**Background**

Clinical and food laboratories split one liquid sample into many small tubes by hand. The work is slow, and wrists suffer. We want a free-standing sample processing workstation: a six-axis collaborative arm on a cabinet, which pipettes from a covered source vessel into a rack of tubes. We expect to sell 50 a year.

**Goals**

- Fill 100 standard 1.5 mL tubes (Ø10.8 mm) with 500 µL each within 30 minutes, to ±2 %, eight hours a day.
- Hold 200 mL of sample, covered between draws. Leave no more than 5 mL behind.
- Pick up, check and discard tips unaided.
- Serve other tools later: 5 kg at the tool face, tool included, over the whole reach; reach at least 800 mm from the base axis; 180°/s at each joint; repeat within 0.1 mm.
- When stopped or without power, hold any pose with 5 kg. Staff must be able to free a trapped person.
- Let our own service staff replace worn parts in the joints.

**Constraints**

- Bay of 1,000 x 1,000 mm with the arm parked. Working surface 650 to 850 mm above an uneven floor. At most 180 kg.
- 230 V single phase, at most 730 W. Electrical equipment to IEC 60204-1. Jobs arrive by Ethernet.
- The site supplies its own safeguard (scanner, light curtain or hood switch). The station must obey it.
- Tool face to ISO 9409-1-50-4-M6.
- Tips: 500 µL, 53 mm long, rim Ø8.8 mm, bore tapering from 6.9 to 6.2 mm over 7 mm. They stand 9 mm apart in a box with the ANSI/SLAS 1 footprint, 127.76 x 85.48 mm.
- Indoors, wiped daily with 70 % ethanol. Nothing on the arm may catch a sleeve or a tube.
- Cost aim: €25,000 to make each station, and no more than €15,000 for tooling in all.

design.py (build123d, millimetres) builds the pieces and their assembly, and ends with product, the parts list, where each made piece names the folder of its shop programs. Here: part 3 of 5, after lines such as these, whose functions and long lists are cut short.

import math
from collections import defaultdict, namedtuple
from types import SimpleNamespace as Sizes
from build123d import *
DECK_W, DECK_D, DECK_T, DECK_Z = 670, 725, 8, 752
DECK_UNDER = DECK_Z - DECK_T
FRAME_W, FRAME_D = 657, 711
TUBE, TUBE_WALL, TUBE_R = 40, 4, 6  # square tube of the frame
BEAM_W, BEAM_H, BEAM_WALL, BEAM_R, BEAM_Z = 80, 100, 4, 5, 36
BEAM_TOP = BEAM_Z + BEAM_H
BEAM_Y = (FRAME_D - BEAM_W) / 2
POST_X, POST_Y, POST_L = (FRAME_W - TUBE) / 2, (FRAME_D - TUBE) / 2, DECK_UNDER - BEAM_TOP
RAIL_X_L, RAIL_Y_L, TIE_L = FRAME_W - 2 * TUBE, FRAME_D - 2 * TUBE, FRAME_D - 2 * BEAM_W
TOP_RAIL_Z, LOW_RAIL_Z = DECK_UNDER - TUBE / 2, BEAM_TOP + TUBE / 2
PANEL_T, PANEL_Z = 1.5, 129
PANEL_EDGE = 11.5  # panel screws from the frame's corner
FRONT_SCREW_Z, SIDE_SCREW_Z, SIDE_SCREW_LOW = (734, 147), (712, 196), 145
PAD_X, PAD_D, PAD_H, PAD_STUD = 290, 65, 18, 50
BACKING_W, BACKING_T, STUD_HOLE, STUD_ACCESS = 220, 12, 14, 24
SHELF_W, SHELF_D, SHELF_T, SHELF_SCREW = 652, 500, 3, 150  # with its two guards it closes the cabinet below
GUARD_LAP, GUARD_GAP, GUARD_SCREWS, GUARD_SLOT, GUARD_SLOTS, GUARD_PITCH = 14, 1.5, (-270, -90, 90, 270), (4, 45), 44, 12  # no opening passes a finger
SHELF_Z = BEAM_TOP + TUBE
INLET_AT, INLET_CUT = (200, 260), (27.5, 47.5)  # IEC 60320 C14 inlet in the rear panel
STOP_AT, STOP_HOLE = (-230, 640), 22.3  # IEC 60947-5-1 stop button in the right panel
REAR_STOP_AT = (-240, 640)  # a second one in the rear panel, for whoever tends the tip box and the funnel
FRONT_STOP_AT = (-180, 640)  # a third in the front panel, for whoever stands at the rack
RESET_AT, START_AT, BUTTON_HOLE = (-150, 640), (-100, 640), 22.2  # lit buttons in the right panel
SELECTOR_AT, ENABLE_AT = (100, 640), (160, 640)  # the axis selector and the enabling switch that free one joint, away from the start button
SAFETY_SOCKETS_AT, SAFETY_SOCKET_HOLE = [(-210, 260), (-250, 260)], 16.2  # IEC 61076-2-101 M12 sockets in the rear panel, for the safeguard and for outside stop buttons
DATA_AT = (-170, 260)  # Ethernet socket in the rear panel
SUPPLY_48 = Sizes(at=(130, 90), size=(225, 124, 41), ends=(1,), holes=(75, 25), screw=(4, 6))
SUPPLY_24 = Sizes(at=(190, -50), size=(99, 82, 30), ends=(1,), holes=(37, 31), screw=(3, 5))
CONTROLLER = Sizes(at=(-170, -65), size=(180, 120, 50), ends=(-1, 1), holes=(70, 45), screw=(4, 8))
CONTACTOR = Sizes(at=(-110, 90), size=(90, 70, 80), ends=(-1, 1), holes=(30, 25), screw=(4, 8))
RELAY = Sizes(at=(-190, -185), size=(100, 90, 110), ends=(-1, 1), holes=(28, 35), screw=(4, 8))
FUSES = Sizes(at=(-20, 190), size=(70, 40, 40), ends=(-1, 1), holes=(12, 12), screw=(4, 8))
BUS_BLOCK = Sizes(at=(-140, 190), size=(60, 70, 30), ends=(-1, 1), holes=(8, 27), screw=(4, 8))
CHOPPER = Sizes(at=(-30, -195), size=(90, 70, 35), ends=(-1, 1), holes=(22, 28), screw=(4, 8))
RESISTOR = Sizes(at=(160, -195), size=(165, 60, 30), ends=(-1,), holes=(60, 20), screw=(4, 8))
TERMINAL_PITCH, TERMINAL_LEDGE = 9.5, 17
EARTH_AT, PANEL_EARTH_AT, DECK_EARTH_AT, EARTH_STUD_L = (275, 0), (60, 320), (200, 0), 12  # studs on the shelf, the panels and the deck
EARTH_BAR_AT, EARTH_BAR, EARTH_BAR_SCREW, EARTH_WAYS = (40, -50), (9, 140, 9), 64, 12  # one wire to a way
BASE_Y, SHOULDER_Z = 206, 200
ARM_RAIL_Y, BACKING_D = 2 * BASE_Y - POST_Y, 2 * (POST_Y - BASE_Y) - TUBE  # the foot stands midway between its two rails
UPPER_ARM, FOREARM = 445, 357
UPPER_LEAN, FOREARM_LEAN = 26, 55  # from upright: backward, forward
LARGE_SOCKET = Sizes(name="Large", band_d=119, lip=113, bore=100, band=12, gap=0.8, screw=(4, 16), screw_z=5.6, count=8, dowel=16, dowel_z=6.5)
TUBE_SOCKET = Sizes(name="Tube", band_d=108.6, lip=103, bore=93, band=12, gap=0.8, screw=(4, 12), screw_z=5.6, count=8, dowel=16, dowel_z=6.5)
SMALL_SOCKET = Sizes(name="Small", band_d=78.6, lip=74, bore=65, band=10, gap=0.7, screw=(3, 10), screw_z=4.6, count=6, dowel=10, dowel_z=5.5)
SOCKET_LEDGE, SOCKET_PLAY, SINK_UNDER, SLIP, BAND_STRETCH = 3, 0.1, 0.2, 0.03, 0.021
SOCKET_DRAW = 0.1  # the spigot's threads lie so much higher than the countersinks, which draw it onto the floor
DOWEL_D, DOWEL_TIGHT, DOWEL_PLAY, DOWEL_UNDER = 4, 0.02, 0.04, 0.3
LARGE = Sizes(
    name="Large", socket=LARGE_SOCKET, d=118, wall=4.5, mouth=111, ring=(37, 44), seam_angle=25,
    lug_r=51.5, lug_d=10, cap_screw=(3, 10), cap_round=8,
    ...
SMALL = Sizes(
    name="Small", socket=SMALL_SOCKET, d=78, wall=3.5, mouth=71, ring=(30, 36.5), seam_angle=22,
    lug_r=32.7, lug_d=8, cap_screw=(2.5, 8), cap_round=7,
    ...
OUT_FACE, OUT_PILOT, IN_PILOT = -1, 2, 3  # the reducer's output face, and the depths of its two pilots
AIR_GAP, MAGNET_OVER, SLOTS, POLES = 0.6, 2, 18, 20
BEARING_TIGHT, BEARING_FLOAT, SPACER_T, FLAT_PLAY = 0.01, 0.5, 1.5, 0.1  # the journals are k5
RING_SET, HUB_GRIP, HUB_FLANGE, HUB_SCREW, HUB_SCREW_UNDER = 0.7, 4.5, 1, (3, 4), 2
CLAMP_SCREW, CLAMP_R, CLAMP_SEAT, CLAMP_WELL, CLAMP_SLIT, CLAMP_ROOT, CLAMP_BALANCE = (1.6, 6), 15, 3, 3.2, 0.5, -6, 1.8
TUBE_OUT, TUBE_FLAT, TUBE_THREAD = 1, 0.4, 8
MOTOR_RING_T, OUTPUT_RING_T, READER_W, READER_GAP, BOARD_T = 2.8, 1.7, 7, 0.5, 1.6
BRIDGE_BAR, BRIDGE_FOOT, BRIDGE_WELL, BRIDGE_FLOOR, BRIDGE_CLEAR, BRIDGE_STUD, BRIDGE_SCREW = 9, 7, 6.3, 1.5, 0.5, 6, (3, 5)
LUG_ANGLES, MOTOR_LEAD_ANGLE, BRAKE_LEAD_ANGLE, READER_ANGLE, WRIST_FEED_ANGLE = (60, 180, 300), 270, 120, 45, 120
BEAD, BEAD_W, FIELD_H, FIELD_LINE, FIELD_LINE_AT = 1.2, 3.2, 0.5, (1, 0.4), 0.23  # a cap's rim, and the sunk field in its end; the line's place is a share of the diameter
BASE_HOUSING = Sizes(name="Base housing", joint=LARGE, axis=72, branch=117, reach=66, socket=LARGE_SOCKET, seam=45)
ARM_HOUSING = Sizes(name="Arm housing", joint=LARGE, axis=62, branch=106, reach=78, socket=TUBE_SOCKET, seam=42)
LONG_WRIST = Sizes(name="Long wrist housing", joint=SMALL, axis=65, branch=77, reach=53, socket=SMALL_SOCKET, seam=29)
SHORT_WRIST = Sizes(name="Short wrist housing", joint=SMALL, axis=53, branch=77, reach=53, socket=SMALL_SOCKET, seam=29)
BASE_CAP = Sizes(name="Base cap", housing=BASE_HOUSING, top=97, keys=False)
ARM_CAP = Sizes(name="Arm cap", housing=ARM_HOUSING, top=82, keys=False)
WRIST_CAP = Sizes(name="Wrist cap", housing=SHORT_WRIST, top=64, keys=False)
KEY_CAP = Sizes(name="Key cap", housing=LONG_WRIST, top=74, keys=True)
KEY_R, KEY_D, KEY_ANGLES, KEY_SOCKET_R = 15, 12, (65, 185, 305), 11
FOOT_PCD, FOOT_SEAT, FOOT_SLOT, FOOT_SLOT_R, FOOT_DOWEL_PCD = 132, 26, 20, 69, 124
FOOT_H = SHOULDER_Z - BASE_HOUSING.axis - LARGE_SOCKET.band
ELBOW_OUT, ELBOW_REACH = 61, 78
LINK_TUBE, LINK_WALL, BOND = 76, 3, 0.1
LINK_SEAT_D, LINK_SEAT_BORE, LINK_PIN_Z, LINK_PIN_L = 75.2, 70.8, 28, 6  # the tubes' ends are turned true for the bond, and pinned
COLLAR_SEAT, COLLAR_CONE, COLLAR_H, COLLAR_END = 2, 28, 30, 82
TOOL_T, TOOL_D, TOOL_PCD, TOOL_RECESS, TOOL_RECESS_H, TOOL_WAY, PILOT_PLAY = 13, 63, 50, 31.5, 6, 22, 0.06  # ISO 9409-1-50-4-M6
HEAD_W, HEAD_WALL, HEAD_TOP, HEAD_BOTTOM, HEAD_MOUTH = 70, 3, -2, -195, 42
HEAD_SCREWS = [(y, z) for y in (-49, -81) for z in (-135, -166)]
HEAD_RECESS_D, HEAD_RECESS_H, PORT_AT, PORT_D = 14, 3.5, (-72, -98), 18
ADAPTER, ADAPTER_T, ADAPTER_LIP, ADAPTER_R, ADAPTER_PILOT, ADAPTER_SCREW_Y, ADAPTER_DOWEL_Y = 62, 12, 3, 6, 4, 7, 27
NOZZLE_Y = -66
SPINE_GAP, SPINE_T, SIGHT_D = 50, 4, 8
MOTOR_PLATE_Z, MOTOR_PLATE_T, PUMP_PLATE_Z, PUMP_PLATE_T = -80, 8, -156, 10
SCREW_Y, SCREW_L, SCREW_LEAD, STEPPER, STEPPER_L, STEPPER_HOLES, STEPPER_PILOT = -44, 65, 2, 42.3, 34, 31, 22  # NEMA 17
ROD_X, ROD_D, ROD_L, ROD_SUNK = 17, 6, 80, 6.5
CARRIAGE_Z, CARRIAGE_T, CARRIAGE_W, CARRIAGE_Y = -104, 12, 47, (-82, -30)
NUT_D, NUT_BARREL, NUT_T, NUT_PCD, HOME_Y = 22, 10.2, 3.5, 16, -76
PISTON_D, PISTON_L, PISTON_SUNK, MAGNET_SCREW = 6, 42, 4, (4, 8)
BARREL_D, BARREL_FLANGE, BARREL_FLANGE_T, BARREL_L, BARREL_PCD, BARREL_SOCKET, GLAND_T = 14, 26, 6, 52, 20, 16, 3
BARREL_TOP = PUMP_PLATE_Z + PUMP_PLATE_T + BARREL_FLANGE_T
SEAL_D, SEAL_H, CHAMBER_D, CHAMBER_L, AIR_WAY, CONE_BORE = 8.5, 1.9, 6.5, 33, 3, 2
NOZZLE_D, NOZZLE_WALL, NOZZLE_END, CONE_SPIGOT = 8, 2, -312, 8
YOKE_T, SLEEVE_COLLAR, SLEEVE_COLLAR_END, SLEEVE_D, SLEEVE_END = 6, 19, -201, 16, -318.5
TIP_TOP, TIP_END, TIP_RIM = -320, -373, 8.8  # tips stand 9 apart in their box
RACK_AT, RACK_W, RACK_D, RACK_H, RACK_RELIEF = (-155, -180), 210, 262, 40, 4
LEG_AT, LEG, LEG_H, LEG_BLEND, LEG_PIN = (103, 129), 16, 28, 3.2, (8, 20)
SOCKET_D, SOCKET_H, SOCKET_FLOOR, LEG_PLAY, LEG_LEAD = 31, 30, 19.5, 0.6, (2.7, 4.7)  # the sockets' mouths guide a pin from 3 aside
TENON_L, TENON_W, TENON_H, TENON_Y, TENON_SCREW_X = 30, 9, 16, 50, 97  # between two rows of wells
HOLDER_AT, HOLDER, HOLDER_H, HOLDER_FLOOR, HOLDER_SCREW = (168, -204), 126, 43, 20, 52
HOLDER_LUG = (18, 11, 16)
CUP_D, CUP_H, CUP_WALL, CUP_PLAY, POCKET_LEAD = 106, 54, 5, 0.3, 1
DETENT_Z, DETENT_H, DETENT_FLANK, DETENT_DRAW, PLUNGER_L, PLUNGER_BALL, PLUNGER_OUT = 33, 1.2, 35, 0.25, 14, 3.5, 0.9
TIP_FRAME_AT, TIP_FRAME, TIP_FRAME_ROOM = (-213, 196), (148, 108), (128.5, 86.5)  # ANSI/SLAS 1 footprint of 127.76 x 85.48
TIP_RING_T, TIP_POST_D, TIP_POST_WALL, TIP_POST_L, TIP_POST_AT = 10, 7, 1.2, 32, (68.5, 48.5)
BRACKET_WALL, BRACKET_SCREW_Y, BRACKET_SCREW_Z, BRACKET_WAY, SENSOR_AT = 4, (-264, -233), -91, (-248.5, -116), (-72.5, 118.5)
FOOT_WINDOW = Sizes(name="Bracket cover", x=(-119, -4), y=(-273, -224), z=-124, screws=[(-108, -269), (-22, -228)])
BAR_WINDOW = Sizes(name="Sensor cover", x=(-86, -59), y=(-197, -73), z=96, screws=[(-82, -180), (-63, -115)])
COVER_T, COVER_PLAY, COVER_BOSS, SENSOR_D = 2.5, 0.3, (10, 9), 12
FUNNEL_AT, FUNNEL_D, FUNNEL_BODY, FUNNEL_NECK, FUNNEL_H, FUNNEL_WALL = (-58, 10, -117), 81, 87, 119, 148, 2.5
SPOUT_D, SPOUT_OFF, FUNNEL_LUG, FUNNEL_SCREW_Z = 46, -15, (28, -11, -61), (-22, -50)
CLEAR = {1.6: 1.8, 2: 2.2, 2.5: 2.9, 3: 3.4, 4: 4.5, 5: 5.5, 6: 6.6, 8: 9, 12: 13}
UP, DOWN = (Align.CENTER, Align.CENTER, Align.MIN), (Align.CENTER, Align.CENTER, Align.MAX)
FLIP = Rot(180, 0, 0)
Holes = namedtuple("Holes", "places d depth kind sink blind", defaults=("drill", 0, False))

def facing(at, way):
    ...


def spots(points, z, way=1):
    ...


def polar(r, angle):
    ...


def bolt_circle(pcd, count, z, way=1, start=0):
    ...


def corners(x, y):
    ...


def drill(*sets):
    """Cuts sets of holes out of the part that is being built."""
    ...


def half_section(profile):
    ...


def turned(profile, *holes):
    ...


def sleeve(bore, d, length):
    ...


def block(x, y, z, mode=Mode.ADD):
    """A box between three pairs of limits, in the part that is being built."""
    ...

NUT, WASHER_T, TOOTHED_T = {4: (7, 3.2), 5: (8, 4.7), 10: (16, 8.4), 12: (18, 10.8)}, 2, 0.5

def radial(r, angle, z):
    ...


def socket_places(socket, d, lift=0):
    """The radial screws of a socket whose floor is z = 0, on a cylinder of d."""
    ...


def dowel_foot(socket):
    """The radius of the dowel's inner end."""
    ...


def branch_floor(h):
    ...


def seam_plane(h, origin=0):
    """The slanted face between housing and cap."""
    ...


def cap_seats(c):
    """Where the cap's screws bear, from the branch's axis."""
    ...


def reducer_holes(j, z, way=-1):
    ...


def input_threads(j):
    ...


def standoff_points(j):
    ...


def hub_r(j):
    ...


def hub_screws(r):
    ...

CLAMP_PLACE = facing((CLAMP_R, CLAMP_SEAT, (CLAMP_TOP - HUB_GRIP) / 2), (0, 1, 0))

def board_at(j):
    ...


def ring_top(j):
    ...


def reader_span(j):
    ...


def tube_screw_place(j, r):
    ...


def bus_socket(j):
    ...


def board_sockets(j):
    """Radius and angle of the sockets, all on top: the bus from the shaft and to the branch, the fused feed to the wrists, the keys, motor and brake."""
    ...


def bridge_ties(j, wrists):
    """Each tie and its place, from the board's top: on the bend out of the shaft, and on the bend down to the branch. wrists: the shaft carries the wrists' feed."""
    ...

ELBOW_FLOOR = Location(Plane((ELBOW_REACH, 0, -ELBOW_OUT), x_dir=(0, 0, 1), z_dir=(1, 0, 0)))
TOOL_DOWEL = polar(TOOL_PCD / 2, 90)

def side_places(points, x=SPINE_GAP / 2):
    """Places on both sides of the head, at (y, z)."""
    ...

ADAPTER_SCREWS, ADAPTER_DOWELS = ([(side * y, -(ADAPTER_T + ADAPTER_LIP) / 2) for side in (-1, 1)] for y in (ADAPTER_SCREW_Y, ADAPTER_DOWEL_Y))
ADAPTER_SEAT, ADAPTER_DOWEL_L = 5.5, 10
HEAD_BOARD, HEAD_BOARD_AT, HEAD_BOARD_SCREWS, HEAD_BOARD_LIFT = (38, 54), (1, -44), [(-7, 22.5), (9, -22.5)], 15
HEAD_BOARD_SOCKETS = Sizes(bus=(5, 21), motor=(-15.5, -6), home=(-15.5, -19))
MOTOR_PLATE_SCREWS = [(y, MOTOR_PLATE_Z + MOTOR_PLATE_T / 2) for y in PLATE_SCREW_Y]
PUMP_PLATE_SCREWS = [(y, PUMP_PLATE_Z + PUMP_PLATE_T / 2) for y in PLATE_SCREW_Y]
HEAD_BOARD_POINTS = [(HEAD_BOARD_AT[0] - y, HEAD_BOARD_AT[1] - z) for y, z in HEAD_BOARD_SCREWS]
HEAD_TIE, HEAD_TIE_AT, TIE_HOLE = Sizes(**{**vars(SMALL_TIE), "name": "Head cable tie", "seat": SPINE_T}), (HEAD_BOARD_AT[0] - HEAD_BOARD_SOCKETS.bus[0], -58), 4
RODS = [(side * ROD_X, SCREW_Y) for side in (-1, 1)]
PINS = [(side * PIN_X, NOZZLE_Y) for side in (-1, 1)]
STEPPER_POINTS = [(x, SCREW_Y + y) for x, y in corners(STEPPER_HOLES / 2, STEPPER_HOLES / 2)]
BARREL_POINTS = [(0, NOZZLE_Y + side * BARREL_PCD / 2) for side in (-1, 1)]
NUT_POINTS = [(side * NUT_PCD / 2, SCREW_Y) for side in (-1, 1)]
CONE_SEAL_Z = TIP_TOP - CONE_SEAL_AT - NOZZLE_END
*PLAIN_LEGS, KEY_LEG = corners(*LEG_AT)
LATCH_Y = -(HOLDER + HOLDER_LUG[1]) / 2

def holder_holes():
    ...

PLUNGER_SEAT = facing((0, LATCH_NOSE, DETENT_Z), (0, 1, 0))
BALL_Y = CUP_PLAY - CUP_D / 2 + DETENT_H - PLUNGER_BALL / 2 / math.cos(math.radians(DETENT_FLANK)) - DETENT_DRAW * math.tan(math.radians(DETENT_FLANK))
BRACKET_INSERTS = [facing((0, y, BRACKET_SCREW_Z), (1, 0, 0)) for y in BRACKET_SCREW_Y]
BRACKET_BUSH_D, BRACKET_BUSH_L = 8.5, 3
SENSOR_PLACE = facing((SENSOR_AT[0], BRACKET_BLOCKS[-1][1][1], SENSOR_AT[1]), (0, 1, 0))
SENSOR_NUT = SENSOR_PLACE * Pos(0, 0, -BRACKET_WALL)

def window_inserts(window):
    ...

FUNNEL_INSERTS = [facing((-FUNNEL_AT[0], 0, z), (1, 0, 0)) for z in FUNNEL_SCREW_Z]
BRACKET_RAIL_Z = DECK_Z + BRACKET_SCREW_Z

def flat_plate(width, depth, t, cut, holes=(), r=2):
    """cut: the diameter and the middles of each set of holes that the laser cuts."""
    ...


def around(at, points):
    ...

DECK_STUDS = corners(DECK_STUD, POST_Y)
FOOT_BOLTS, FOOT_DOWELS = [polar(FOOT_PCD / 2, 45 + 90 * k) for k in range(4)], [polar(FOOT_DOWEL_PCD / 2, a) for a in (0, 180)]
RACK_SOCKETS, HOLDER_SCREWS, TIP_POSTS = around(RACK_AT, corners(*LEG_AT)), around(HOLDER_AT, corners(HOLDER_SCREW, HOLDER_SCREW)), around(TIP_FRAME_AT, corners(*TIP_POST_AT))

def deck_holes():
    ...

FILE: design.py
def make_deck():
    with BuildPart() as deck:
        add(flat_plate(DECK_W, DECK_D, DECK_T, [(10, around((0, BASE_Y), FOOT_BOLTS)), (40, [(0, BASE_Y)])], deck_holes(), 1))
        with BuildSketch():  # the foot's second dowel only clocks it
            with Locations(*around((0, BASE_Y), FOOT_DOWELS[1:])):
                SlotOverall(11, 8.2)
        extrude(amount=DECK_T, mode=Mode.SUBTRACT)
    return deck.part


def backing_holes():
    t = BACKING_T
    return [Holes(spots(FOOT_BOLTS, t), 8, t, "tap"), Holes(spots([(0, 0)], t), 16, t, "tap")]


def make_backing_plate():
    return flat_plate(BACKING_W, BACKING_D, BACKING_T, [], backing_holes(), 6)


# The arm's cable ends in an M12 plug (IEC 61076-2-111, L-coded) inside the foot
ARM_SOCKET_H, ARM_SOCKET_TAIL, ARM_PLUG_L, ARM_PLUG_THREAD = 14, 16, 48, 8


def make_arm_socket():
    with BuildPart() as socket:
        with BuildSketch():
            RegularPolygon(9.5, 6, major_radius=False)
        extrude(amount=4)
        revolve(half_section([(0, -ARM_SOCKET_TAIL), (6, -ARM_SOCKET_TAIL), (6, -10), (8, -10, 0.8), (8, ARM_SOCKET_H, 0.5), (0, ARM_SOCKET_H)]), Axis.Z)
        drill(Holes(spots([(0, 0)], ARM_SOCKET_H), 12, ARM_PLUG_THREAD + 2))
    return socket.part


def make_arm_plug():
    return turned([(0, -ARM_PLUG_THREAD), (6, -ARM_PLUG_THREAD, 0.5), (6, 0), (9, 0, 0.5), (9, 10), (8, 10), (8, 34), (5, ARM_PLUG_L), (0, ARM_PLUG_L)])


EQUIPMENT = {"Motor supply": SUPPLY_48, "Control supply": SUPPLY_24, "Controller": CONTROLLER, "Safety contactor": CONTACTOR, "Safety relay": RELAY,
             "Fuse block": FUSES, "Bus terminals": BUS_BLOCK, "Brake chopper": CHOPPER, "Braking resistor": RESISTOR}


def equipment_threads(unit):
    d, length = unit.screw
    return Holes(spots(corners(*unit.holes), 0, -1), d, length - SHELF_T + 1)


def earth_bar_threads():
    return Holes(spots([(0, -EARTH_BAR_SCREW), (0, EARTH_BAR_SCREW)], 0, -1), 4, EARTH_BAR[2])


def make_earth_bar():
    with BuildPart() as bar:
        Box(*EARTH_BAR, align=UP)
        with Locations((0, 0, EARTH_BAR[2])):
            with GridLocations(0, TERMINAL_PITCH, 1, EARTH_WAYS):
                Cylinder(3, 2, align=UP)  # the terminals' screws
        drill(earth_bar_threads())
    return bar.part


GUARD_POINTS = [(x, (SHELF_D - GUARD_LAP) / 2) for x in GUARD_SCREWS]


def shelf_holes():
    return [Holes(spots([(x, side * y) for x, y in GUARD_POINTS for side in (-1, 1)], SHELF_T), 4, SHELF_T, "tap")]


def make_shelf():
    screws = [(CLEAR[unit.screw[0]], around(unit.at, corners(*unit.holes))) for unit in EQUIPMENT.values()]
    earth = around(EARTH_BAR_AT, [(0, -EARTH_BAR_SCREW), (0, EARTH_BAR_SCREW)])
    return flat_plate(SHELF_W, SHELF_D, SHELF_T, [*screws, (CLEAR[4], earth), (5, corners(POST_X, SHELF_SCREW))], shelf_holes(), 5)


def make_shelf_guard():
    """In the shelf's frame. It reaches between the posts to the panel, and lets the cooling air in."""
    near, post, far = SHELF_D / 2 - GUARD_LAP, RAIL_Y_L / 2 - GUARD_GAP, FRAME_D / 2 - GUARD_GAP
    with BuildPart() as guard:
        with BuildSketch() as outline:
            for width, end in ((SHELF_W, post), (RAIL_X_L - 2 * GUARD_GAP, far)):
                with Locations((0, (near + end) / 2)):
                    Rectangle(width, end - near)
            fillet(outline.vertices(), 2)
            with Locations((0, SHELF_D / 2 + GUARD_SLOT[1] / 2 + 8)):
                with GridLocations(GUARD_PITCH, 0, GUARD_SLOTS, 1):
                    SlotOverall(*GUARD_SLOT[::-1], rotation=90, mode=Mode.SUBTRACT)
            with Locations(*GUARD_POINTS):
                Circle(2.5, mode=Mode.SUBTRACT)
        extrude(amount=PANEL_T)
    return guard.part


def make_equipment(unit):
    """A metal case with cooling slots, and a ledge of terminals at one end or both."""
    length, width, height = unit.size
    with BuildPart() as case:
        Box(length, width, height, align=UP)
        for side in unit.ends:
            with Locations((side * length / 2, 0, height)):
                Box(2 * TERMINAL_LEDGE, width - 10, height, mode=Mode.SUBTRACT)
        with Locations((0, 0, height)):
            with GridLocations(10, 0, int(length / 10) - 5, 1):
                Box(4, width - 24, 3, mode=Mode.SUBTRACT)
        drill(equipment_threads(unit))
    return case.part


# The panels are drawn flat, seen from outside, about their middles.
PANEL_H, PANEL_MIDDLE, SIDE_PANEL_W = DECK_UNDER - PANEL_Z, (DECK_UNDER + PANEL_Z) / 2, FRAME_D + 2 * PANEL_T
FRONT_SCREWS = [(x, z - PANEL_MIDDLE) for x, z in [*((s * (FRAME_W / 2 - PANEL_EDGE), z) for s in (-1, 1) for z in FRONT_SCREW_Z), (0, FRONT_SCREW_Z[0])]]
SIDE_SCREWS = [(x, z - PANEL_MIDDLE) for x, z in [*((s * (FRAME_D / 2 - PANEL_EDGE), z) for s in (-1, 1) for z in SIDE_SCREW_Z), (0, SIDE_SCREW_Z[0]), (0, SIDE_SCREW_LOW)]]
PANEL_HOLE = 5.5


def on_left_panel(y, z):
    return -y, DECK_Z + z - PANEL_MIDDLE


def on_rear_panel(x, z):
    return -x, z - PANEL_MIDDLE


def end_panel(cut=()):
    return flat_plate(FRAME_W, PANEL_H, PANEL_T, [(PANEL_HOLE, FRONT_SCREWS), *cut], r=1)


def make_front_panel():
    return end_panel([(STOP_HOLE, [(FRONT_STOP_AT[0], FRONT_STOP_AT[1] - PANEL_MIDDLE)])])


def make_rear_panel():
    with BuildPart() as panel:
        add(end_panel())
        with BuildSketch():
            with Locations(on_rear_panel(*INLET_AT)):
                RectangleRounded(*INLET_CUT, 1)
            with Locations(on_rear_panel(*DATA_AT)):
                Circle(BUTTON_HOLE / 2)
            with Locations(on_rear_panel(*REAR_STOP_AT)):
                Circle(STOP_HOLE / 2)
            with Locations(*(on_rear_panel(*at) for at in SAFETY_SOCKETS_AT)):
                Circle(SAFETY_SOCKET_HOLE / 2)
            with Locations((0, 200)):  # warm air leaves here, and enters by the shelf's guards
                with GridLocations(0, 14, 1, 6):
                    SlotOverall(200, 5)
        extrude(amount=PANEL_T, mode=Mode.SUBTRACT)
    return panel.part


def make_left_panel():
    return flat_plate(SIDE_PANEL_W, PANEL_H, PANEL_T, [
        (PANEL_HOLE, SIDE_SCREWS), (8, [on_left_panel(y, BRACKET_SCREW_Z) for y in BRACKET_SCREW_Y]), (BRACKET_BUSH_D + 1, [on_left_panel(*BRACKET_WAY)]),
        (CLEAR[4], [on_left_panel(FUNNEL_AT[1], FUNNEL_AT[2] + z) for z in FUNNEL_SCREW_Z])], r=1)


BUTTON_POINTS = [(y, z - PANEL_MIDDLE) for y, z in (RESET_AT, START_AT, SELECTOR_AT, ENABLE_AT)]


def make_right_panel():
    return flat_plate(SIDE_PANEL_W, PANEL_H, PANEL_T, [(PANEL_HOLE, SIDE_SCREWS), (STOP_HOLE, [(STOP_AT[0], STOP_AT[1] - PANEL_MIDDLE)]), (BUTTON_HOLE, BUTTON_POINTS)], r=1)


INLET_TABS = [(-7, 14), (7, 14), (0, -14)]

def make_mains_inlet():
    with BuildPart() as inlet:
        Box(31, 51.5, 3, align=UP)
        with BuildSketch():
            RectangleRounded(INLET_CUT[0] - 0.3, INLET_CUT[1] - 0.3, 1.5)
        extrude(amount=-24)
        with Locations(*((x, y, -24) for x, y in INLET_TABS)):
            Box(0.8, 4.8, 8, align=DOWN)
        with Locations((0, 0, -PANEL_T)):  # its catches
            Box(INLET_CUT[0] + 0.8, 10, 3, align=DOWN)
        block((-12, 12), (-21.5, -5.5), (-14, 3), Mode.SUBTRACT)  # the plug's well
        block((-9, 9), (8, 20), (3, 6))  # the rocker
    return inlet.part


def make_stop_button():
    with BuildPart() as button:
        revolve(half_section([(0, -13), (11, -13), (11, 0), (14.75, 0), (14.75, 11, 1), (9, 11), (9, 20), (20, 22), (20, 33), (14, 38), (0, 39)]), Axis.Z)
    return button.part


def make_stop_button_contacts():
    with BuildPart() as contacts:
        Box(20, 38, 34, align=DOWN)
        with Locations((0, 0, -6)):
            Box(0.6, 38, 28, align=DOWN, mode=Mode.SUBTRACT)  # between the two blocks
    return contacts.part


def make_stop_button_nut():
    return sleeve(22, 29, 6)


BUTTON_THREAD, BUTTON_DEPTH, PANEL_NUT_T = 16, 37, 3


def panel_barrel():
    return [(0, -BUTTON_DEPTH), (10, -BUTTON_DEPTH), (10, -BUTTON_THREAD), (11, -BUTTON_THREAD), (11, 0), (12.5, 0), (12.5, 2.2, 0.8)]


def make_panel_button():
    return turned([*panel_barrel(), (9.7, 2.2), (9.7, 1.9), (8.5, 1.9), (8.5, 2.5, 0.25), (0, 2.5)])


def make_enabling_switch():
    """Its button lies 2 below a guard collar. It enables only while it is held half way."""
    return turned([*panel_barrel()[:-2], (15, 0), (15, 12, 0.8), (12, 12, 0.5), (12, 2), (9, 2), (9, 10, 1), (0, 10)])


def make_axis_selector():
    with BuildPart() as selector:
        revolve(half_section([*panel_barrel(), (9.5, 2.2), (9.5, 7, 0.8), (0, 7)]), Axis.Z)
        block((-2.5, 2.5), (-8, 8), (7, 18))  # the grip
    return selector.part


def make_data_socket():
    with BuildPart() as socket:
        revolve(half_section([*panel_barrel(), (0, 2.2)]), Axis.Z)
        block((-6, 6), (-4.2, 4.2), (-13, 2.2), Mode.SUBTRACT)  # takes an RJ45 plug, IEC 60603-7
        block((-2, 2), (0, 6.5), (-13, 2.2), Mode.SUBTRACT)
    return socket.part


def make_panel_nut(d):
    with BuildPart() as nut:
        with BuildSketch():
            RegularPolygon(d / 2 + 1.5, 6, major_radius=False)
            Circle(d / 2, mode=Mode.SUBTRACT)
        extrude(amount=PANEL_NUT_T)
    return nut.part


# ================================================================ where each copy lies, and the order in which it goes there
PLACES, BODIES, JOINS, ORDER, STANDARD, EARTH_STUDS = defaultdict(list), defaultdict(list), [], [], {}, []
BODIES["frame"] = []
X, Y, Z = Vector(1, 0, 0), Vector(0, 1, 0), Vector(0, 0, 1)


def point(frame, x=0, y=0, z=0):
    return [round(v, 3) for v in (frame * Pos(x, y, z)).position]


def heading(frame, x=0, y=0, z=1):
    return [round(v, 6) + 0 for v in ((frame * Pos(x, y, z)).position - frame.position).normalized()]


def place(piece, body, location):
    PLACES[piece].append(location)
    BODIES[body].append(f"{piece}-{len(PLACES[piece])}")
    return BODIES[body][-1]


def put(steps, names, way=None, travel=0, **words):
    steps.append({"put": [names] if isinstance(names, str) else names, **({"from": list(way), "travel": travel} if way else {}), **words})
    return names


def group(steps, name, inner, way, travel, **words):
    steps.append({"group": name, "steps": inner})
    put(steps, f"@{name}", way, travel, **words)


def fit(steps, piece, body, places, travel, way=1):
    """Copies that each come along their own z; those that come from one side share a step."""
    sides = defaultdict(list)
    for location in places:
        sides[tuple(heading(location, z=way))].append(place(piece, body, location))
    return [name for side, names in sides.items() for name in put(steps, names, side, travel)]


def screws(steps, standard, size, body, frame, places, lock=False, sunk=0):
    name = {"ISO4762": "Socket screw", "ISO7380": "Button screw", "ISO10642": "Countersunk screw", "ISO4026": "Set screw"}[standard] + " M{}x{}".format(*size) + " with thread lock" * lock
    STANDARD[name] = (standard, *size)
    return fit(steps, name, body, [frame * p for p in places], size[1] + sunk + 2)


def join(kind, one, *others):
    JOINS.extend([one, other, kind] for other in others)


def lifted(places, by):
    return [p * Pos(0, 0, by) for p in places]


def dowel(steps, length, body, places):
    """Pressed in; each place lies in its inner end."""
    return fit(steps, f"Dowel {DOWEL_D}x{length}", body, places, length + 2)


def earth_stud(steps, metal, seat):
    """Welded on before the piece is coated, and masked."""
    join("weld", metal, *fit(steps, "Earth stud", "frame", [seat], 5))
    fit(steps, "Toothed washer M4", "frame", lifted([seat], 1), 12)
    fit(steps, "Earth nut M4", "frame", lifted([seat], 1 + TOOTHED_T), 12)
    EARTH_STUDS.append(seat)


# ---------------------------------------------------------------- cabinet
HERE, DECK = Location(), Pos(0, 0, DECK_Z)
SIDES = (-1, 1)
beams = put(ORDER, [place("Base beam", "frame", Pos(0, side * BEAM_Y, BEAM_Z + BEAM_H / 2)) for side in SIDES])
join("weld", put(ORDER, place("Tie rail", "frame", Pos(0, 0, BEAM_TOP - TUBE) * Rot(0, 0, 90)), Z, 70), *beams)
UPRIGHT = Pos(0, 0, BEAM_TOP + POST_L / 2) * Rot(0, -90, 0)
posts = {(side * turn, -turn): place(name, "frame", Rot(0, 0, 90 - 90 * turn) * Pos(side * POST_X, -POST_Y, 0) * UPRIGHT)
         for turn in SIDES for name, side in (("Left post", -1), ("Right post", 1))}
put(ORDER, list(posts.values()), Z, 20)
for (_, side), post in posts.items():
    join("weld", post, beams[side > 0])
side_rails, low_rails, front_rails = {}, {}, {}
for side in SIDES:
    outward = Pos(side * POST_X, 0, 0) * Rot(0, 0, 90 * side)
    low_rails[side] = put(ORDER, place("Low rail", "frame", Pos(0, 0, LOW_RAIL_Z) * outward), side * X, 50)
    side_rails[side] = put(ORDER, place("Side rail", "frame", Pos(0, 0, TOP_RAIL_Z) * outward), Z, 50)
    for rail in (low_rails[side], side_rails[side]):
        join("weld", rail, posts[side, -1], posts[side, 1])
    front_rails[side] = put(ORDER, place("Front rail", "frame", Pos(0, side * POST_Y, TOP_RAIL_Z) * Rot(0, 0, 90 + 90 * side)), Z, 50)
    join("weld", front_rails[side], posts[-1, side], posts[1, side])
BRACKET_RAIL = Pos(-POST_X, 0, BRACKET_RAIL_Z) * Rot(0, 0, -90)
join("weld", put(ORDER, place("Bracket rail", "frame", BRACKET_RAIL), -X, 50), posts[-1, -1], posts[-1, 1])
arm_rail = put(ORDER, place("Arm rail", "frame", Pos(0, ARM_RAIL_Y, TOP_RAIL_Z)), Z, 50)
join("weld", arm_rail, *side_rails.values())
BACKING = Pos(0, BASE_Y, DECK_UNDER - BACKING_T)
join("weld", put(ORDER, place("Backing plate", "frame", BACKING), Z, 20), arm_rail, front_rails[1])
earth_stud(ORDER, side_rails[1], Pos(POST_X, 0, DECK_UNDER - TUBE) * FLIP)
ARM_SOCKET = BACKING * Pos(0, 0, BACKING_T)
put(ORDER, place("Arm socket", "frame", ARM_SOCKET), Z, 20)

for x, y in corners(PAD_X, BEAM_Y):
    leg = []
    put(leg, place("Levelling foot", "frame", Pos(x, y, 0)))
    put(leg, place("Thin nut M12", "frame", Pos(x, y, BEAM_Z - 6)), Z, 45)
    group(ORDER, f"leg {len(PLACES['Levelling foot'])}", leg, -Z, 40)
    put(ORDER, place("Nut M12", "frame", Pos(x, y, BEAM_Z + BEAM_WALL)), path=[[0, 0, 32], [math.copysign(60, x), 0, 0]])

SHELF = Pos(0, 0, SHELF_Z)
shelf = []
earth_stud(shelf, put(shelf, place("Shelf", "frame", SHELF)), SHELF * Pos(*EARTH_AT, SHELF_T))
for name, unit in EQUIPMENT.items():
    put(shelf, place(name, "frame", SHELF * Pos(*unit.at, SHELF_T)), Z, 20)
    screws(shelf, "ISO7380", unit.screw, "frame", SHELF * Pos(*unit.at), equipment_threads(unit).places, lock=True)
put(shelf, place("Earth bar", "frame", SHELF * Pos(*EARTH_BAR_AT, SHELF_T)), Z, 20)
screws(shelf, "ISO7380", (4, 8), "frame", SHELF * Pos(*EARTH_BAR_AT), earth_bar_threads().places, lock=True)
group(ORDER, "shelf", shelf, None, 0, path=[[0, 0, 10], [700, 0, 0]])
for side in SIDES:
    screws(ORDER, "ISO7380", (4, 8), "frame", SHELF, spots([(side * POST_X, end * SHELF_SCREW) for end in SIDES], SHELF_T), lock=True)
    guard = SHELF * Rot(0, 0, 90 - 90 * side) * Pos(0, 0, SHELF_T)
    put(ORDER, place("Shelf guard", "frame", guard), path=[[0, 0, 130], [0, -50 * side, 0], [700, 0, 0]])
    screws(ORDER, "ISO7380", (4, 8), "frame", guard, spots(GUARD_POINTS, PANEL_T), lock=True)

# ---------------------------------------------------------------- deck and fixtures
deck = []
deck_plate = put(deck, place("Deck", "frame", DECK * Pos(0, 0, -DECK_T)))
for stud in fit(deck, "Weld stud", "frame", [DECK * Pos(*at, -DECK_T) for at in DECK_STUDS], 10, -1):
    join("weld", stud, deck_plate)
earth_stud(deck, deck_plate, DECK * Pos(*DECK_EARTH_AT, -DECK_T) * FLIP)
sockets = [*fit(deck, "Rack socket", "frame", [DECK * Pos(*at) for at in around(RACK_AT, PLAIN_LEGS)], 20), *fit(deck, "Rack key socket", "frame", [DECK * Pos(*RACK_AT) * Pos(*KEY_LEG)], 20)]
screws(deck, "ISO4762", (5, 20), "frame", DECK, spots(RACK_SOCKETS, -DECK_T, -1))
HOLDER_PLACE = DECK * Pos(*HOLDER_AT)
holder, latch = [], []
holder_block = put(holder, place("Holder block", "frame", HOLDER_PLACE))
cup = put(holder, place("Sample cup", "frame", HOLDER_PLACE * Pos(0, CUP_PLAY, HOLDER_FLOOR)), Z, 30)
cup_latch = put(latch, place("Cup latch", "frame", HOLDER_PLACE))
join("press", cup_latch, *fit(latch, "Insert M3", "frame", [HOLDER_PLACE * p for p in spots([(0, LATCH_Y)], HOLDER_LUG[2], -1)], 8))
join("press", cup_latch, *fit(latch, "Insert M6", "frame", [HOLDER_PLACE * PLUNGER_SEAT], 12))
group(holder, "latch", latch, -Y, 30)
screws(holder, "ISO10642", (3, 20), "frame", HOLDER_PLACE, lifted(holder_holes()[1].places, -0.24), lock=True)
fit(holder, "Ball plunger", "frame", [HOLDER_PLACE * facing((0, BALL_Y + PLUNGER_BALL / 2 - PLUNGER_OUT, DETENT_Z), Y)], 25, -1)
join("rests", cup, holder_block)
group(deck, "holder", holder, Z, 20)
screws(deck, "ISO4762", (5, 20), "frame", DECK, spots(HOLDER_SCREWS, -DECK_T, -1))
put(deck, place("Lower tip ring", "frame", DECK * Pos(*TIP_FRAME_AT)), Z, 20)
fit(deck, "Tip post", "frame", [DECK * Pos(*at, TIP_RING_T) for at in TIP_POSTS], 20)
put(deck, place("Upper tip ring", "frame", DECK * Pos(*TIP_FRAME_AT, TIP_RING_T + TIP_POST_L)), Z, 20)
screws(deck, "ISO4762", (4, 55), "frame", DECK, spots(TIP_POSTS, -DECK_T, -1), lock=True)
group(ORDER, "deck", deck, Z, 60)
for x, y in DECK_STUDS:
    for name, under in (("Washer M10", 0), ("Lock nut M10", WASHER_T)):
        fit(ORDER, name, "frame", spots([(x, y)], DECK_UNDER - TUBE_WALL - under, -1), TUBE)

# ---------------------------------------------------------------- arm
# A joint's frame lies in its housing's face, z toward the cap and x toward the branch. FLOORS are the sockets that take the output flanges.
FOOT = DECK * Pos(0, BASE_Y, 0)
FLOOR_1 = FOOT * Pos(0, 0, FOOT_H)
JOINT_1 = FLOOR_1 * Pos(0, 0, LARGE_SOCKET.band)
FLOOR_2 = JOINT_1 * branch_floor(BASE_HOUSING)
JOINT_2 = FLOOR_2 * Pos(0, 0, LARGE_SOCKET.band) * Rot(0, 0, -UPPER_LEAN)
JOINT_3 = JOINT_2 * Pos(UPPER_ARM, 0, 0) * Rot(0, 0, 180)
ELBOW_BEND = UPPER_LEAN + FOREARM_LEAN
FLOOR_3 = JOINT_3 * Pos(0, 0, -LARGE_SOCKET.band) * Rot(0, 0, ELBOW_BEND - 180)
JOINT_4 = FLOOR_3 * Pos(FOREARM, 0, LONG_WRIST.axis - ELBOW_OUT) * Rot(0, 180, 0)
FLOOR_4 = JOINT_4 * Pos(0, 0, -SMALL_SOCKET.band) * Rot(0, 0, FOREARM_LEAN - 90)
JOINT_5 = FLOOR_4 * branch_floor(SHORT_WRIST).inverse()
FLOOR_5 = JOINT_5 * Pos(0, 0, -SMALL_SOCKET.band) * Rot(0, 0, 90)
JOINT_6 = FLOOR_5 * branch_floor(LONG_WRIST).inverse()
FLOOR_6 = JOINT_6 * Pos(0, 0, -SMALL_SOCKET.band) * Rot(0, 0, -90)
HEAD = FLOOR_6 * Pos(0, 0, -TOOL_T)

# body carries the housing and out the output flange
AXES = [
    Sizes(name="base", cap=BASE_CAP, frame=JOINT_1, floor=FLOOR_1, body="shoulder link", out="frame", housing_moves=True),
    Sizes(name="shoulder", cap=ARM_CAP, frame=JOINT_2, floor=FLOOR_2, body="upper arm", out="shoulder link", housing_moves=True),
    Sizes(name="elbow", cap=ARM_CAP, frame=JOINT_3, floor=FLOOR_3, body="upper arm", out="forearm", housing_moves=False),
    Sizes(name="wrist 1", cap=Sizes(**{**vars(WRIST_CAP), "housing": LONG_WRIST}), frame=JOINT_4, floor=FLOOR_4, body="forearm", out="wrist 1 link", housing_moves=False),
    Sizes(name="wrist 2", cap=WRIST_CAP, frame=JOINT_5, floor=FLOOR_5, body="wrist 1 link", out="wrist 2 link", housing_moves=False),
    Sizes(name="wrist 3", cap=KEY_CAP, frame=JOINT_6, floor=FLOOR_6, body="wrist 2 link", out="head", housing_moves=False),
]


def socket_dowel(steps, socket, body, floor):
    return dowel(steps, socket.dowel, body, [floor * radial(dowel_foot(socket), 0, socket.dowel_z)])


def build_joint(a):
    """The steps that make one joint, from the reducer to the board. Reducer, rotor, bearings, brake and encoders come out again by screws alone."""
    h, j, rotor = a.cap.housing, a.cap.housing.joint, f"{a.name} rotor"
    back, front = heading(a.frame), heading(a.frame, z=-1)

    def at(t):
        return a.frame * Pos(0, 0, t)

    def part(name, body, location):
        return place(f"{j.name} {name}", body, location)

    motor = []
    casing = put(motor, part("motor casing", a.body, at(j.seat)))
    a.stator, _ = put(motor, [part("motor stator", a.body, at(j.stack_at)), part("motor windings", a.body, at(j.stack_at))], front, 65)
    join("glue", casing, a.stator)

    spindle = []
    shaft = put(spindle, part("rotor shaft", rotor, at(j.seat + j.in_end)))
    a.rotor = put(spindle, part("motor rotor", rotor, at(j.stack_at - MAGNET_OVER)), back, 60)
    join("glue", a.rotor, shaft)
    put(spindle, part("bearing spacer", rotor, at(j.wall_at - SPACER_T)), back, 40)
    _, inner = put(spindle, [part("bearing outer ring", a.body, at(j.wall_at)), part("bearing inner ring", rotor, at(j.wall_at))], back, 40)
    join("press", shaft, inner)

    tail = []
    tube = put(tail, part("output shaft", a.out, a.floor * Rot(0, 0, j.tube_screw_angle)))
    _, inner = put(tail, [part("tail bearing outer ring", rotor, at(j.tail_at)), part("tail bearing inner ring", a.out, at(j.tail_at))], front, 130)
    join("press", tube, inner)
    join("glue", tube, put(tail, part("output encoder ring", a.out, at(ring_top(j) - OUTPUT_RING_T)), back, 10))

    encoder, hub_at = [], at(j.shaft_end) * Rot(0, 0, 180)  # its screws face the gaps between the standoffs
    hub = put(encoder, part("encoder hub", rotor, hub_at))
    join("glue", hub, put(encoder, part("motor encoder ring", rotor, at(ring_top(j) - MOTOR_RING_T)), back, 10))

    cartridge = []
    a.output = part("reducer output", a.out, a.floor * Pos(0, 0, j.socket.band + j.seat))
    a.generator = part("wave generator", rotor, at(j.seat))
    put(cartridge, [part("reducer case", a.body, at(j.seat)), a.output, a.generator])
    group(cartridge, f"{a.name} motor", motor, back, 40)
    group(cartridge, f"{a.name} spindle", spindle, back, 45)
    screws(cartridge, "ISO4762", j.in_screw, rotor, at(j.seat), lifted(input_threads(j).places, j.in_web), lock=True, sunk=j.shaft_end - j.seat - j.in_end)
    put(cartridge, part("wave washer", a.body, at(j.wall_at + j.bearing[2])), back, 30)
    put(cartridge, [part("brake body", a.body, at(j.brake_at)), part("brake disc", rotor, at(j.brake_at))], back, 30)
    fit(cartridge, f"{j.name} standoff", a.body, [at(j.brake_at) * Pos(*p, j.brake_ear) for p in standoff_points(j)], 30)
    group(cartridge, f"{a.name} output shaft", tail, back, 140)
    group(cartridge, f"{a.name} encoder", encoder, back, 20)
    if j is LARGE:
        screws(cartridge, "ISO4026", HUB_SCREW, rotor, hub_at, hub_screws(j.flats / 2 + HUB_SCREW[1]), lock=True)
    else:
        screws(cartridge, "ISO4762", CLAMP_SCREW, rotor, hub_at, [CLAMP_PLACE], lock=True, sunk=hub_r(j) - CLAMP_SEAT)
        join("clamp", hub, shaft)

    steps = []
    body = put(steps, place(h.name, a.body, a.frame))
    group(steps, f"{a.name} cartridge", cartridge, front, 130)
    screws(steps, "ISO4762", j.gear_screw, a.body, at(j.seat), reducer_holes(j, -j.gear_t), lock=True)
    output = []
    join("press", put(output, part("output flange", a.out, a.floor)), *socket_dowel(output, j.socket, a.out, a.floor))
    group(steps, f"{a.name} output", output, front, 20)
    screws(steps, "ISO4762", j.out_screw, a.out, a.floor, bolt_circle(j.out_pcd, j.gear_count, j.socket.band + OUT_FACE - j.web, -1), lock=True)
    screws(steps, "ISO4026", j.tube_screw, a.out, a.floor, [tube_screw_place(j, j.tube[0] / 2 - TUBE_FLAT + j.tube_screw[1])], lock=True, sunk=j.socket.bore / 2)
    join("press", tube, put(steps, part("cable bush", a.out, a.floor * Pos(0, 0, -TUBE_OUT) * FLIP), front, 8))

    board, under, top, where = [], at(board_at(j)), at(board_at(j) + BOARD_T), board_sockets(j)
    bare = put(board, part("drive board", a.body, under))
    plugs = [(bus_socket(j)[0], where.shaft), (bus_socket(j)[0], where.branch), ("Motor socket", where.motor), ("Brake socket", where.brake),
             ("Signal socket", where.keys) if j is SMALL else ("Wrist bus socket", where.wrists)]
    above = [place(name, a.body, top * Rot(0, 0, angle) * Pos(r, 0, 0)) for name, (r, angle) in plugs]
    reader = part("encoder reader", a.body, under * Rot(0, 0, READER_ANGLE) * Pos(sum(reader_span(j)) / 2, 0, 0) * FLIP)
    join("solder", bare, *put(board, above, back, 10), put(board, reader, front, 10))
    group(steps, f"{a.name} board", board, back, 45)
    fit(steps, f"{j.name} bridge standoff", a.body, [top * Pos(*p) for p in standoff_points(j)], BRIDGE_STUD + 2)
    join("glue", put(steps, part("gasket", a.body, a.frame * Location(seam_plane(h))), back, 80), body)
    return steps


def close_joint(a):
    """Once the joint's cables are threaded and plugged in, the bridge goes over them. The ties, looped on beforehand, are slid onto its fingers and drawn tight; then the cap goes on."""
    centre, back, lid = a.frame * Pos(0, 0, a.cap.housing.axis), heading(a.frame), []
    j, wrists = a.cap.housing.joint, a.name == "elbow"
    top = a.frame * Pos(0, 0, board_at(j) + BOARD_T)
    bridge, = fit(ORDER, f"{'Elbow' if wrists else j.name} cable bridge", a.body, [top], 45)
    screws(ORDER, "ISO7380", BRIDGE_SCREW, a.body, top, spots(standoff_points(j), j.bridge_lift + BRIDGE_FLOOR), lock=True)
    for tie, at in bridge_ties(j, wrists):
        join("tie", put(ORDER, place(tie.name, a.body, top * at), in_place="tied"), bridge)
    cover = put(lid, place(a.cap.name, a.body, centre))
    if a.cap.keys:
        join("glue", cover, *fit(lid, "Teach key", a.body, [centre * Pos(*polar(KEY_R, angle), a.cap.top - FIELD_H) for angle in KEY_ANGLES], 10))
        group(ORDER, f"{a.name} cap", lid, back, 70)
    else:
        put(ORDER, cover, back, 70)
    screws(ORDER, "ISO4762", a.cap.housing.joint.cap_screw, a.body, centre, cap_seats(a.cap), lock=True, sunk=a.cap.top)


def close_socket(socket, body, floor):
    """Drives the radial screws, and covers them. The band is hung on the neighbour before the two are mated, and drawn back over the screws here"""
    screws(ORDER, "ISO10642", socket.screw, body, floor, lifted(socket_places(socket, socket.lip, SOCKET_DRAW), SOCKET_DRAW - SINK_UNDER), lock=True)
    put(ORDER, place(f"{socket.name} band", body, floor), in_place="opened")


def mate(a, socket, body, floor, way):
    group(ORDER, a.name, build_joint(a), heading(floor, z=way), 20)
    close_socket(socket, body, floor)


put(ORDER, place("Arm plug", "frame", ARM_SOCKET * Pos(0, 0, ARM_SOCKET_H)), Z, 12)
foot = []
join("press", put(foot, place("Arm foot", "frame", FOOT)), *fit(foot, "Dowel 8x16", "frame", [FOOT * Pos(*at, -7) for at in FOOT_DOWELS], 12, -1))
group(ORDER, "foot", foot, Z, 15)
screws(ORDER, "ISO4762", (8, 45), "frame", FOOT, spots(FOOT_BOLTS, FOOT_SEAT), lock=True)
mate(AXES[0], LARGE_SOCKET, "frame", FLOOR_1, 1)
mate(AXES[1], LARGE_SOCKET, "shoulder link", FLOOR_2, 1)

UPPER_ENDS = [frame * branch_floor(ARM_HOUSING) for frame in (JOINT_2, JOINT_3)]
link = []
upper_tube = put(link, place("Upper arm tube", "upper arm", UPPER_ENDS[0] * Pos(0, 0, COLLAR_SEAT)))
for end in UPPER_ENDS:
    collar, = fit(link, "Tube collar", "upper arm", [end], 32, -1)
    join("glue", upper_tube, collar)
    join("press", collar, *socket_dowel(link, TUBE_SOCKET, "upper arm", end))
group(ORDER, "upper arm tube", link, heading(UPPER_ENDS[0]), 20)
close_socket(TUBE_SOCKET, "upper arm", UPPER_ENDS[0])
mate(AXES[2], TUBE_SOCKET, "upper arm", UPPER_ENDS[1], -1)
put(ORDER, place("Elbow", "forearm", FLOOR_3), heading(FLOOR_3, z=-1), 20)
close_socket(LARGE_SOCKET, "forearm", FLOOR_3)

FOREARM_ENDS = [FLOOR_3 * ELBOW_FLOOR, JOINT_4 * branch_floor(LONG_WRIST)]
link = []
forearm_tube = put(link, place("Forearm tube", "forearm", FOREARM_ENDS[0] * Pos(0, 0, COLLAR_SEAT)))
for name, socket, end in zip(("Tube collar", "Wrist collar"), (TUBE_SOCKET, SMALL_SOCKET), FOREARM_ENDS):
    collar, = fit(link, name, "forearm", [end], 32, -1)
    join("glue", forearm_tube, collar)
    join("press", collar, *socket_dowel(link, socket, "forearm", end))
join("press", collar, *dowel(link, LINK_PIN_L, "forearm", [FOREARM_ENDS[1] * radial(LINK_TUBE / 2 - LINK_PIN_L, 180, LINK_PIN_Z)]))
group(ORDER, "forearm tube", link, heading(FOREARM_ENDS[0]), 20)
close_socket(TUBE_SOCKET, "forearm", FOREARM_ENDS[0])
mate(AXES[3], SMALL_SOCKET, "forearm", FOREARM_ENDS[1], -1)
mate(AXES[4], SMALL_SOCKET, "wrist 1 link", FLOOR_4, -1)
mate(AXES[5], SMALL_SOCKET, "wrist 2 link", FLOOR_5, -1)
tool_flange = put(ORDER, place("Tool flange", "head", HEAD), -Z, 20)
close_socket(SMALL_SOCKET, "head", FLOOR_6)
for a in AXES:
    close_joint(a)

# ---------------------------------------------------------------- head
# The pump is built and calibrated on its adapter, and leaves the arm with it: casing off, the tie cut, the bus plug out of its board, four screws out from below.
adapter = []
join("press", put(adapter, place("Head adapter", "head", HEAD)), *fit(adapter, "Diamond pin", "head", [HEAD * Pos(*TOOL_DOWEL, -6.5)], 12),
     *fit(adapter, "Large cable bush", "head", [HEAD * Pos(0, 0, ADAPTER_PILOT), HEAD * Pos(0, 0, -ADAPTER_T) * FLIP], 8),
     *dowel(adapter, ADAPTER_DOWEL_L, "head", [HEAD * p for p in side_places(ADAPTER_DOWELS, SPINE_GAP / 2 + SPINE_T - ADAPTER_DOWEL_L)]))

PUMP, MOTOR, CARRIAGE, NOZZLE = (HEAD * Pos(0, 0, PUMP_PLATE_Z), HEAD * Pos(0, 0, MOTOR_PLATE_Z), HEAD * Pos(0, 0, CARRIAGE_Z), HEAD * Pos(0, NOZZLE_Y, 0))
pump, nozzle, slide, drive = [], [], [], []
pump_plate = put(pump, place("Pump plate", "head", PUMP))
join("press", pump_plate, *fit(pump, "Guide rod", "head", [PUMP * Pos(*at, PUMP_PLATE_T - ROD_SUNK) for at in RODS], 10))
barrel = put(nozzle, place("Barrel", "head", NOZZLE * Pos(0, 0, BARREL_TOP)))
nozzle_tube = put(nozzle, place("Nozzle tube", "head", NOZZLE * Pos(0, 0, NOZZLE_END)), -Z, 12)
tip_cone = put(nozzle, place("Tip cone", "head", NOZZLE * Pos(0, 0, NOZZLE_END)), -Z, 12)
join("glue", nozzle_tube, barrel, tip_cone)
cone_seal = put(nozzle, place("Cone seal", "head", NOZZLE * Pos(0, 0, NOZZLE_END + CONE_SEAL_Z)), in_place="opened")
put(nozzle, place("Piston seal", "head", NOZZLE * Pos(0, 0, BARREL_TOP - SEAL_H / 2)), Z, 5)
group(pump, "nozzle", nozzle, Z, 190)
put(pump, place("Gland", "head", NOZZLE * Pos(0, 0, BARREL_TOP)), Z, 10)
screws(pump, "ISO4762", (3, 16), "head", HEAD, spots(BARREL_POINTS, BARREL_TOP + GLAND_T), lock=True)
springs = fit(pump, "Ejector spring", "ejector", [PUMP * Pos(*at, PUMP_PLATE_T) for at in PINS], 10)
pins = fit(pump, "Ejector pin", "ejector", [PUMP * Pos(*at) for at in PINS], 35)
ejector = put(pump, place("Ejector sleeve", "ejector", NOZZLE * Pos(0, 0, PUMP_PLATE_Z)), -Z, 180)
screws(pump, "ISO4762", (2.5, 10), "ejector", PUMP, spots(PINS, -YOKE_T, -1), lock=True)

carriage = put(slide, place("Carriage", "carriage", CARRIAGE))
put(slide, place("Piston", "carriage", NOZZLE * Pos(0, 0, CARRIAGE_Z)), -Z, 10)
screws(slide, "ISO4762", (3, 12), "carriage", CARRIAGE, spots([(0, NOZZLE_Y)], CARRIAGE_T), lock=True)
fit(slide, "Home magnet", "carriage", [CARRIAGE * Pos(0, HOME_Y, CARRIAGE_T)], MAGNET_SCREW[1] + 2)
lead_nut = put(slide, place("Lead nut", "carriage", CARRIAGE * Pos(0, SCREW_Y, CARRIAGE_T)), Z, 14)
screws(slide, "ISO4762", (3, 12), "carriage", CARRIAGE, spots(NUT_POINTS, CARRIAGE_T + NUT_T), lock=True)
group(pump, "carriage", slide, Z, 50)

STEPPER_PLACE = MOTOR * Pos(0, SCREW_Y, MOTOR_PLATE_T) * FLIP
put(drive, place("Motor plate", "head", MOTOR))
stepper, lead_screw = put(drive, [place("Stepper motor", "head", STEPPER_PLACE), place("Lead screw", "lead screw", STEPPER_PLACE)], Z, 70)
screws(drive, "ISO4762", (3, 12), "head", MOTOR, spots(STEPPER_POINTS, 0, -1), lock=True)
HOME = CARRIAGE * Pos(0, HOME_Y, CARRIAGE_T + NUT[4][1] + 1)
put(drive, place("Home switch", "head", HOME), Z, 25)
put(drive, place("Lock nut M5", "head", MOTOR * Pos(0, HOME_Y, MOTOR_PLATE_T)), Z, 8)
group(pump, "piston drive", drive, Z, 70)

ON_SPINE = Location(Plane.YZ)
spine, card = [], []
put(spine, place("Head spine", "head", HEAD * Pos(-SPINE_GAP / 2 - SPINE_T, 0, 0) * ON_SPINE))
SPINE_INSIDE = HEAD * Pos(-SPINE_GAP / 2, 0, 0) * ON_SPINE
fit(spine, "Board spacer", "head", [SPINE_INSIDE * Pos(*at) for at in HEAD_BOARD_POINTS], 10)
screws(spine, "ISO7380", (3, 8), "head", SPINE_INSIDE, spots(HEAD_BOARD_POINTS, -SPINE_T, -1), lock=True)
CARD = SPINE_INSIDE * Pos(*HEAD_BOARD_AT, HEAD_BOARD_LIFT) * Rot(0, 0, 180)
head_board = put(card, place("Head board", "head", CARD))
join("solder", head_board, *put(card, [place("Wrist bus socket", "head", CARD * Pos(*HEAD_BOARD_SOCKETS.bus, BOARD_T) * Rot(0, 0, 90)),
                                       *(place("Signal socket", "head", CARD * Pos(*at, BOARD_T)) for at in (HEAD_BOARD_SOCKETS.motor, HEAD_BOARD_SOCKETS.home))], X, 10))
group(spine, "head board", card, X, 10)
screws(spine, "ISO7380", (3, 6), "head", CARD, spots(HEAD_BOARD_SCREWS, BOARD_T), lock=True)
group(pump, "left spine", spine, -X, 30)
group(pump, "adapter", adapter, X, 10)
right_spine = put(pump, place("Head spine", "head", HEAD * Pos(SPINE_GAP / 2, 0, 0) * ON_SPINE), X, 10)

screws(pump, "ISO7380", (4, 10), "head", HEAD, side_places(ADAPTER_SCREWS + MOTOR_PLATE_SCREWS + PUMP_PLATE_SCREWS, SPINE_GAP / 2 + SPINE_T), lock=True)
group(ORDER, "pump", pump, -Z, 15)
screws(ORDER, "ISO4762", (6, 16), "head", HEAD, bolt_circle(TOOL_PCD, 4, -ADAPTER_SEAT, -1, 45), lock=True, sunk=-HEAD_BOTTOM)
SPINE_TIE = HEAD * Pos((SPINE_GAP - HEAD_TIE.cable) / 2, *HEAD_TIE_AT)
join("tie", put(ORDER, place(HEAD_TIE.name, "head", SPINE_TIE), in_place="tied"), right_spine)
put(ORDER, place("Head casing", "head", HEAD), -X, 80)
put(ORDER, place("Head cover", "head", HEAD), X, 40)
screws(ORDER, "ISO7380", (3, 6), "head", HEAD, side_places(HEAD_SCREWS, HEAD_W / 2 - HEAD_RECESS_H), lock=True)
tip = put(ORDER, place("Pipette tip", "tip", NOZZLE * Pos(0, 0, TIP_TOP)), -Z, 10)

# ---------------------------------------------------------------- panels, bracket, funnel, and what is set down on the deck
def wall(out, way):
    return Location(Plane(way * out + Z * PANEL_MIDDLE, x_dir=Z.cross(way), z_dir=way))


def hang_panel(steps, name, frame, points):
    earth_stud(steps, steps[0]["put"][0], frame * Pos(PANEL_EARTH_AT[0], PANEL_EARTH_AT[1] - PANEL_MIDDLE, 0) * FLIP)
    group(ORDER, name, steps, heading(frame), 60)
    screws(ORDER, "ISO7380", (4, 8), "frame", frame, spots(points, PANEL_T), lock=True)


def mount_in_panel(steps, piece, places, nut="Panel nut"):
    fit(steps, piece, "frame", places, BUTTON_DEPTH + 3)
    fit(steps, nut, "frame", lifted(places, -PANEL_T - PANEL_NUT_T), BUTTON_DEPTH + 3, -1)


def mount_stop(steps, seat):
    fit(steps, "Emergency stop button", "frame", [seat], 50)
    fit(steps, "Stop button nut", "frame", lifted([seat], -PANEL_T - 6), 15, -1)
    fit(steps, "Stop button contacts", "frame", lifted([seat], -13), 15, -1)


LEFT, RIGHT, FRONT, REAR = wall(FRAME_W / 2, -X), wall(FRAME_W / 2, X), wall(FRAME_D / 2, -Y), wall(FRAME_D / 2, Y)
BRACKET = DECK * Pos(-FRAME_W / 2 - PANEL_T, 0, 0)
FUNNEL = BRACKET * Pos(*FUNNEL_AT)
panel, funnel, bracket = [], [], []
put(panel, place("Left panel", "frame", LEFT))
join("press", put(funnel, place("Funnel", "frame", FUNNEL)), *fit(funnel, "Insert M4", "frame", [FUNNEL * p for p in FUNNEL_INSERTS], 8))
group(panel, "funnel", funnel, -X, 20)
screws(panel, "ISO7380", (4, 8), "frame", FUNNEL, lifted(FUNNEL_INSERTS, PANEL_T), lock=True)
hang_panel(panel, "left panel", LEFT, SIDE_SCREWS)
side_bracket = put(bracket, place("Side bracket", "frame", BRACKET))
join("press", side_bracket, *fit(bracket, "Insert M6", "frame", [BRACKET * p for p in BRACKET_INSERTS], 12))
put(bracket, place("Sensor nut", "frame", BRACKET * SENSOR_NUT * Pos(0, 0, -6)), path=[[0, -12, 0], [0, 0, -50]])
fit(bracket, "Tip sensor", "frame", [BRACKET * SENSOR_PLACE], 35)
for window in (FOOT_WINDOW, BAR_WINDOW):
    join("press", side_bracket, *fit(bracket, "Insert M3", "frame", [BRACKET * p for p in window_inserts(window)], 10))
    put(bracket, place(window.name, "frame", BRACKET), -Z, 10)
    screws(bracket, "ISO7380", (3, 8), "frame", BRACKET, lifted(window_inserts(window), COVER_T), lock=True)
group(ORDER, "bracket", bracket, -X, 20)
screws(ORDER, "ISO4762", (6, 16), "frame", BRACKET, lifted(BRACKET_INSERTS, PANEL_T + TUBE_WALL), lock=True, sunk=TUBE)

STOP = RIGHT * Pos(STOP_AT[0], STOP_AT[1] - PANEL_MIDDLE, PANEL_T)
panel = []
put(panel, place("Right panel", "frame", RIGHT))
mount_stop(panel, STOP)
RESET, START, SELECTOR, ENABLE = (RIGHT * Pos(*at, PANEL_T) for at in BUTTON_POINTS)
mount_in_panel(panel, "Panel button", [RESET, START])
mount_in_panel(panel, "Axis selector", [SELECTOR])
mount_in_panel(panel, "Enabling switch", [ENABLE])
hang_panel(panel, "right panel", RIGHT, SIDE_SCREWS)
INLET, DATA, REAR_STOP, SAFEGUARD, OUTSIDE_STOP = (REAR * Pos(*on_rear_panel(*at), PANEL_T) for at in (INLET_AT, DATA_AT, REAR_STOP_AT, *SAFETY_SOCKETS_AT))
panel = []
join("snap", put(panel, place("Rear panel", "frame", REAR)), put(panel, place("Mains inlet", "frame", INLET), Y, 30))
mount_in_panel(panel, "Data socket", [DATA])
mount_stop(panel, REAR_STOP)
mount_in_panel(panel, "Safety socket", [SAFEGUARD, OUTSIDE_STOP], "Socket nut")
hang_panel(panel, "rear panel", REAR, FRONT_SCREWS)
FRONT_STOP = FRONT * Pos(FRONT_STOP_AT[0], FRONT_STOP_AT[1] - PANEL_MIDDLE, PANEL_T)
panel = []
put(panel, place("Front panel", "frame", FRONT))
mount_stop(panel, FRONT_STOP)
hang_panel(panel, "front panel", FRONT, FRONT_SCREWS)

RACK = DECK * Pos(*RACK_AT, SOCKET_H)
rack = []
rack_body = put(rack, place("Rack", "frame", RACK))
for name, legs in (("Rack leg pin", PLAIN_LEGS), ("Rack key pin", [KEY_LEG])):
    join("press", rack_body, *fit(rack, name, "frame", [RACK * Pos(*at, -LEG_PIN[1] / 2) for at in legs], 15, -1))
put(rack, [place("Rack handle", "frame", RACK * Rot(0, 0, angle) * Pos(RACK_W / 2, 0, RACK_RELIEF)) for angle in (0, 180)], -Z, 40)
screws(rack, "ISO7380", (4, 25), "frame", RACK, spots(corners(TENON_SCREW_X, TENON_Y), RACK_RELIEF, -1))
group(ORDER, "rack", rack, Z, 20)
join("rests", rack_body, *sockets)
LID = HOLDER_PLACE * Pos(0, CUP_PLAY, HOLDER_FLOOR + CUP_H)
lid = []
cup_lid = put(lid, place("Cup lid", "frame", LID))
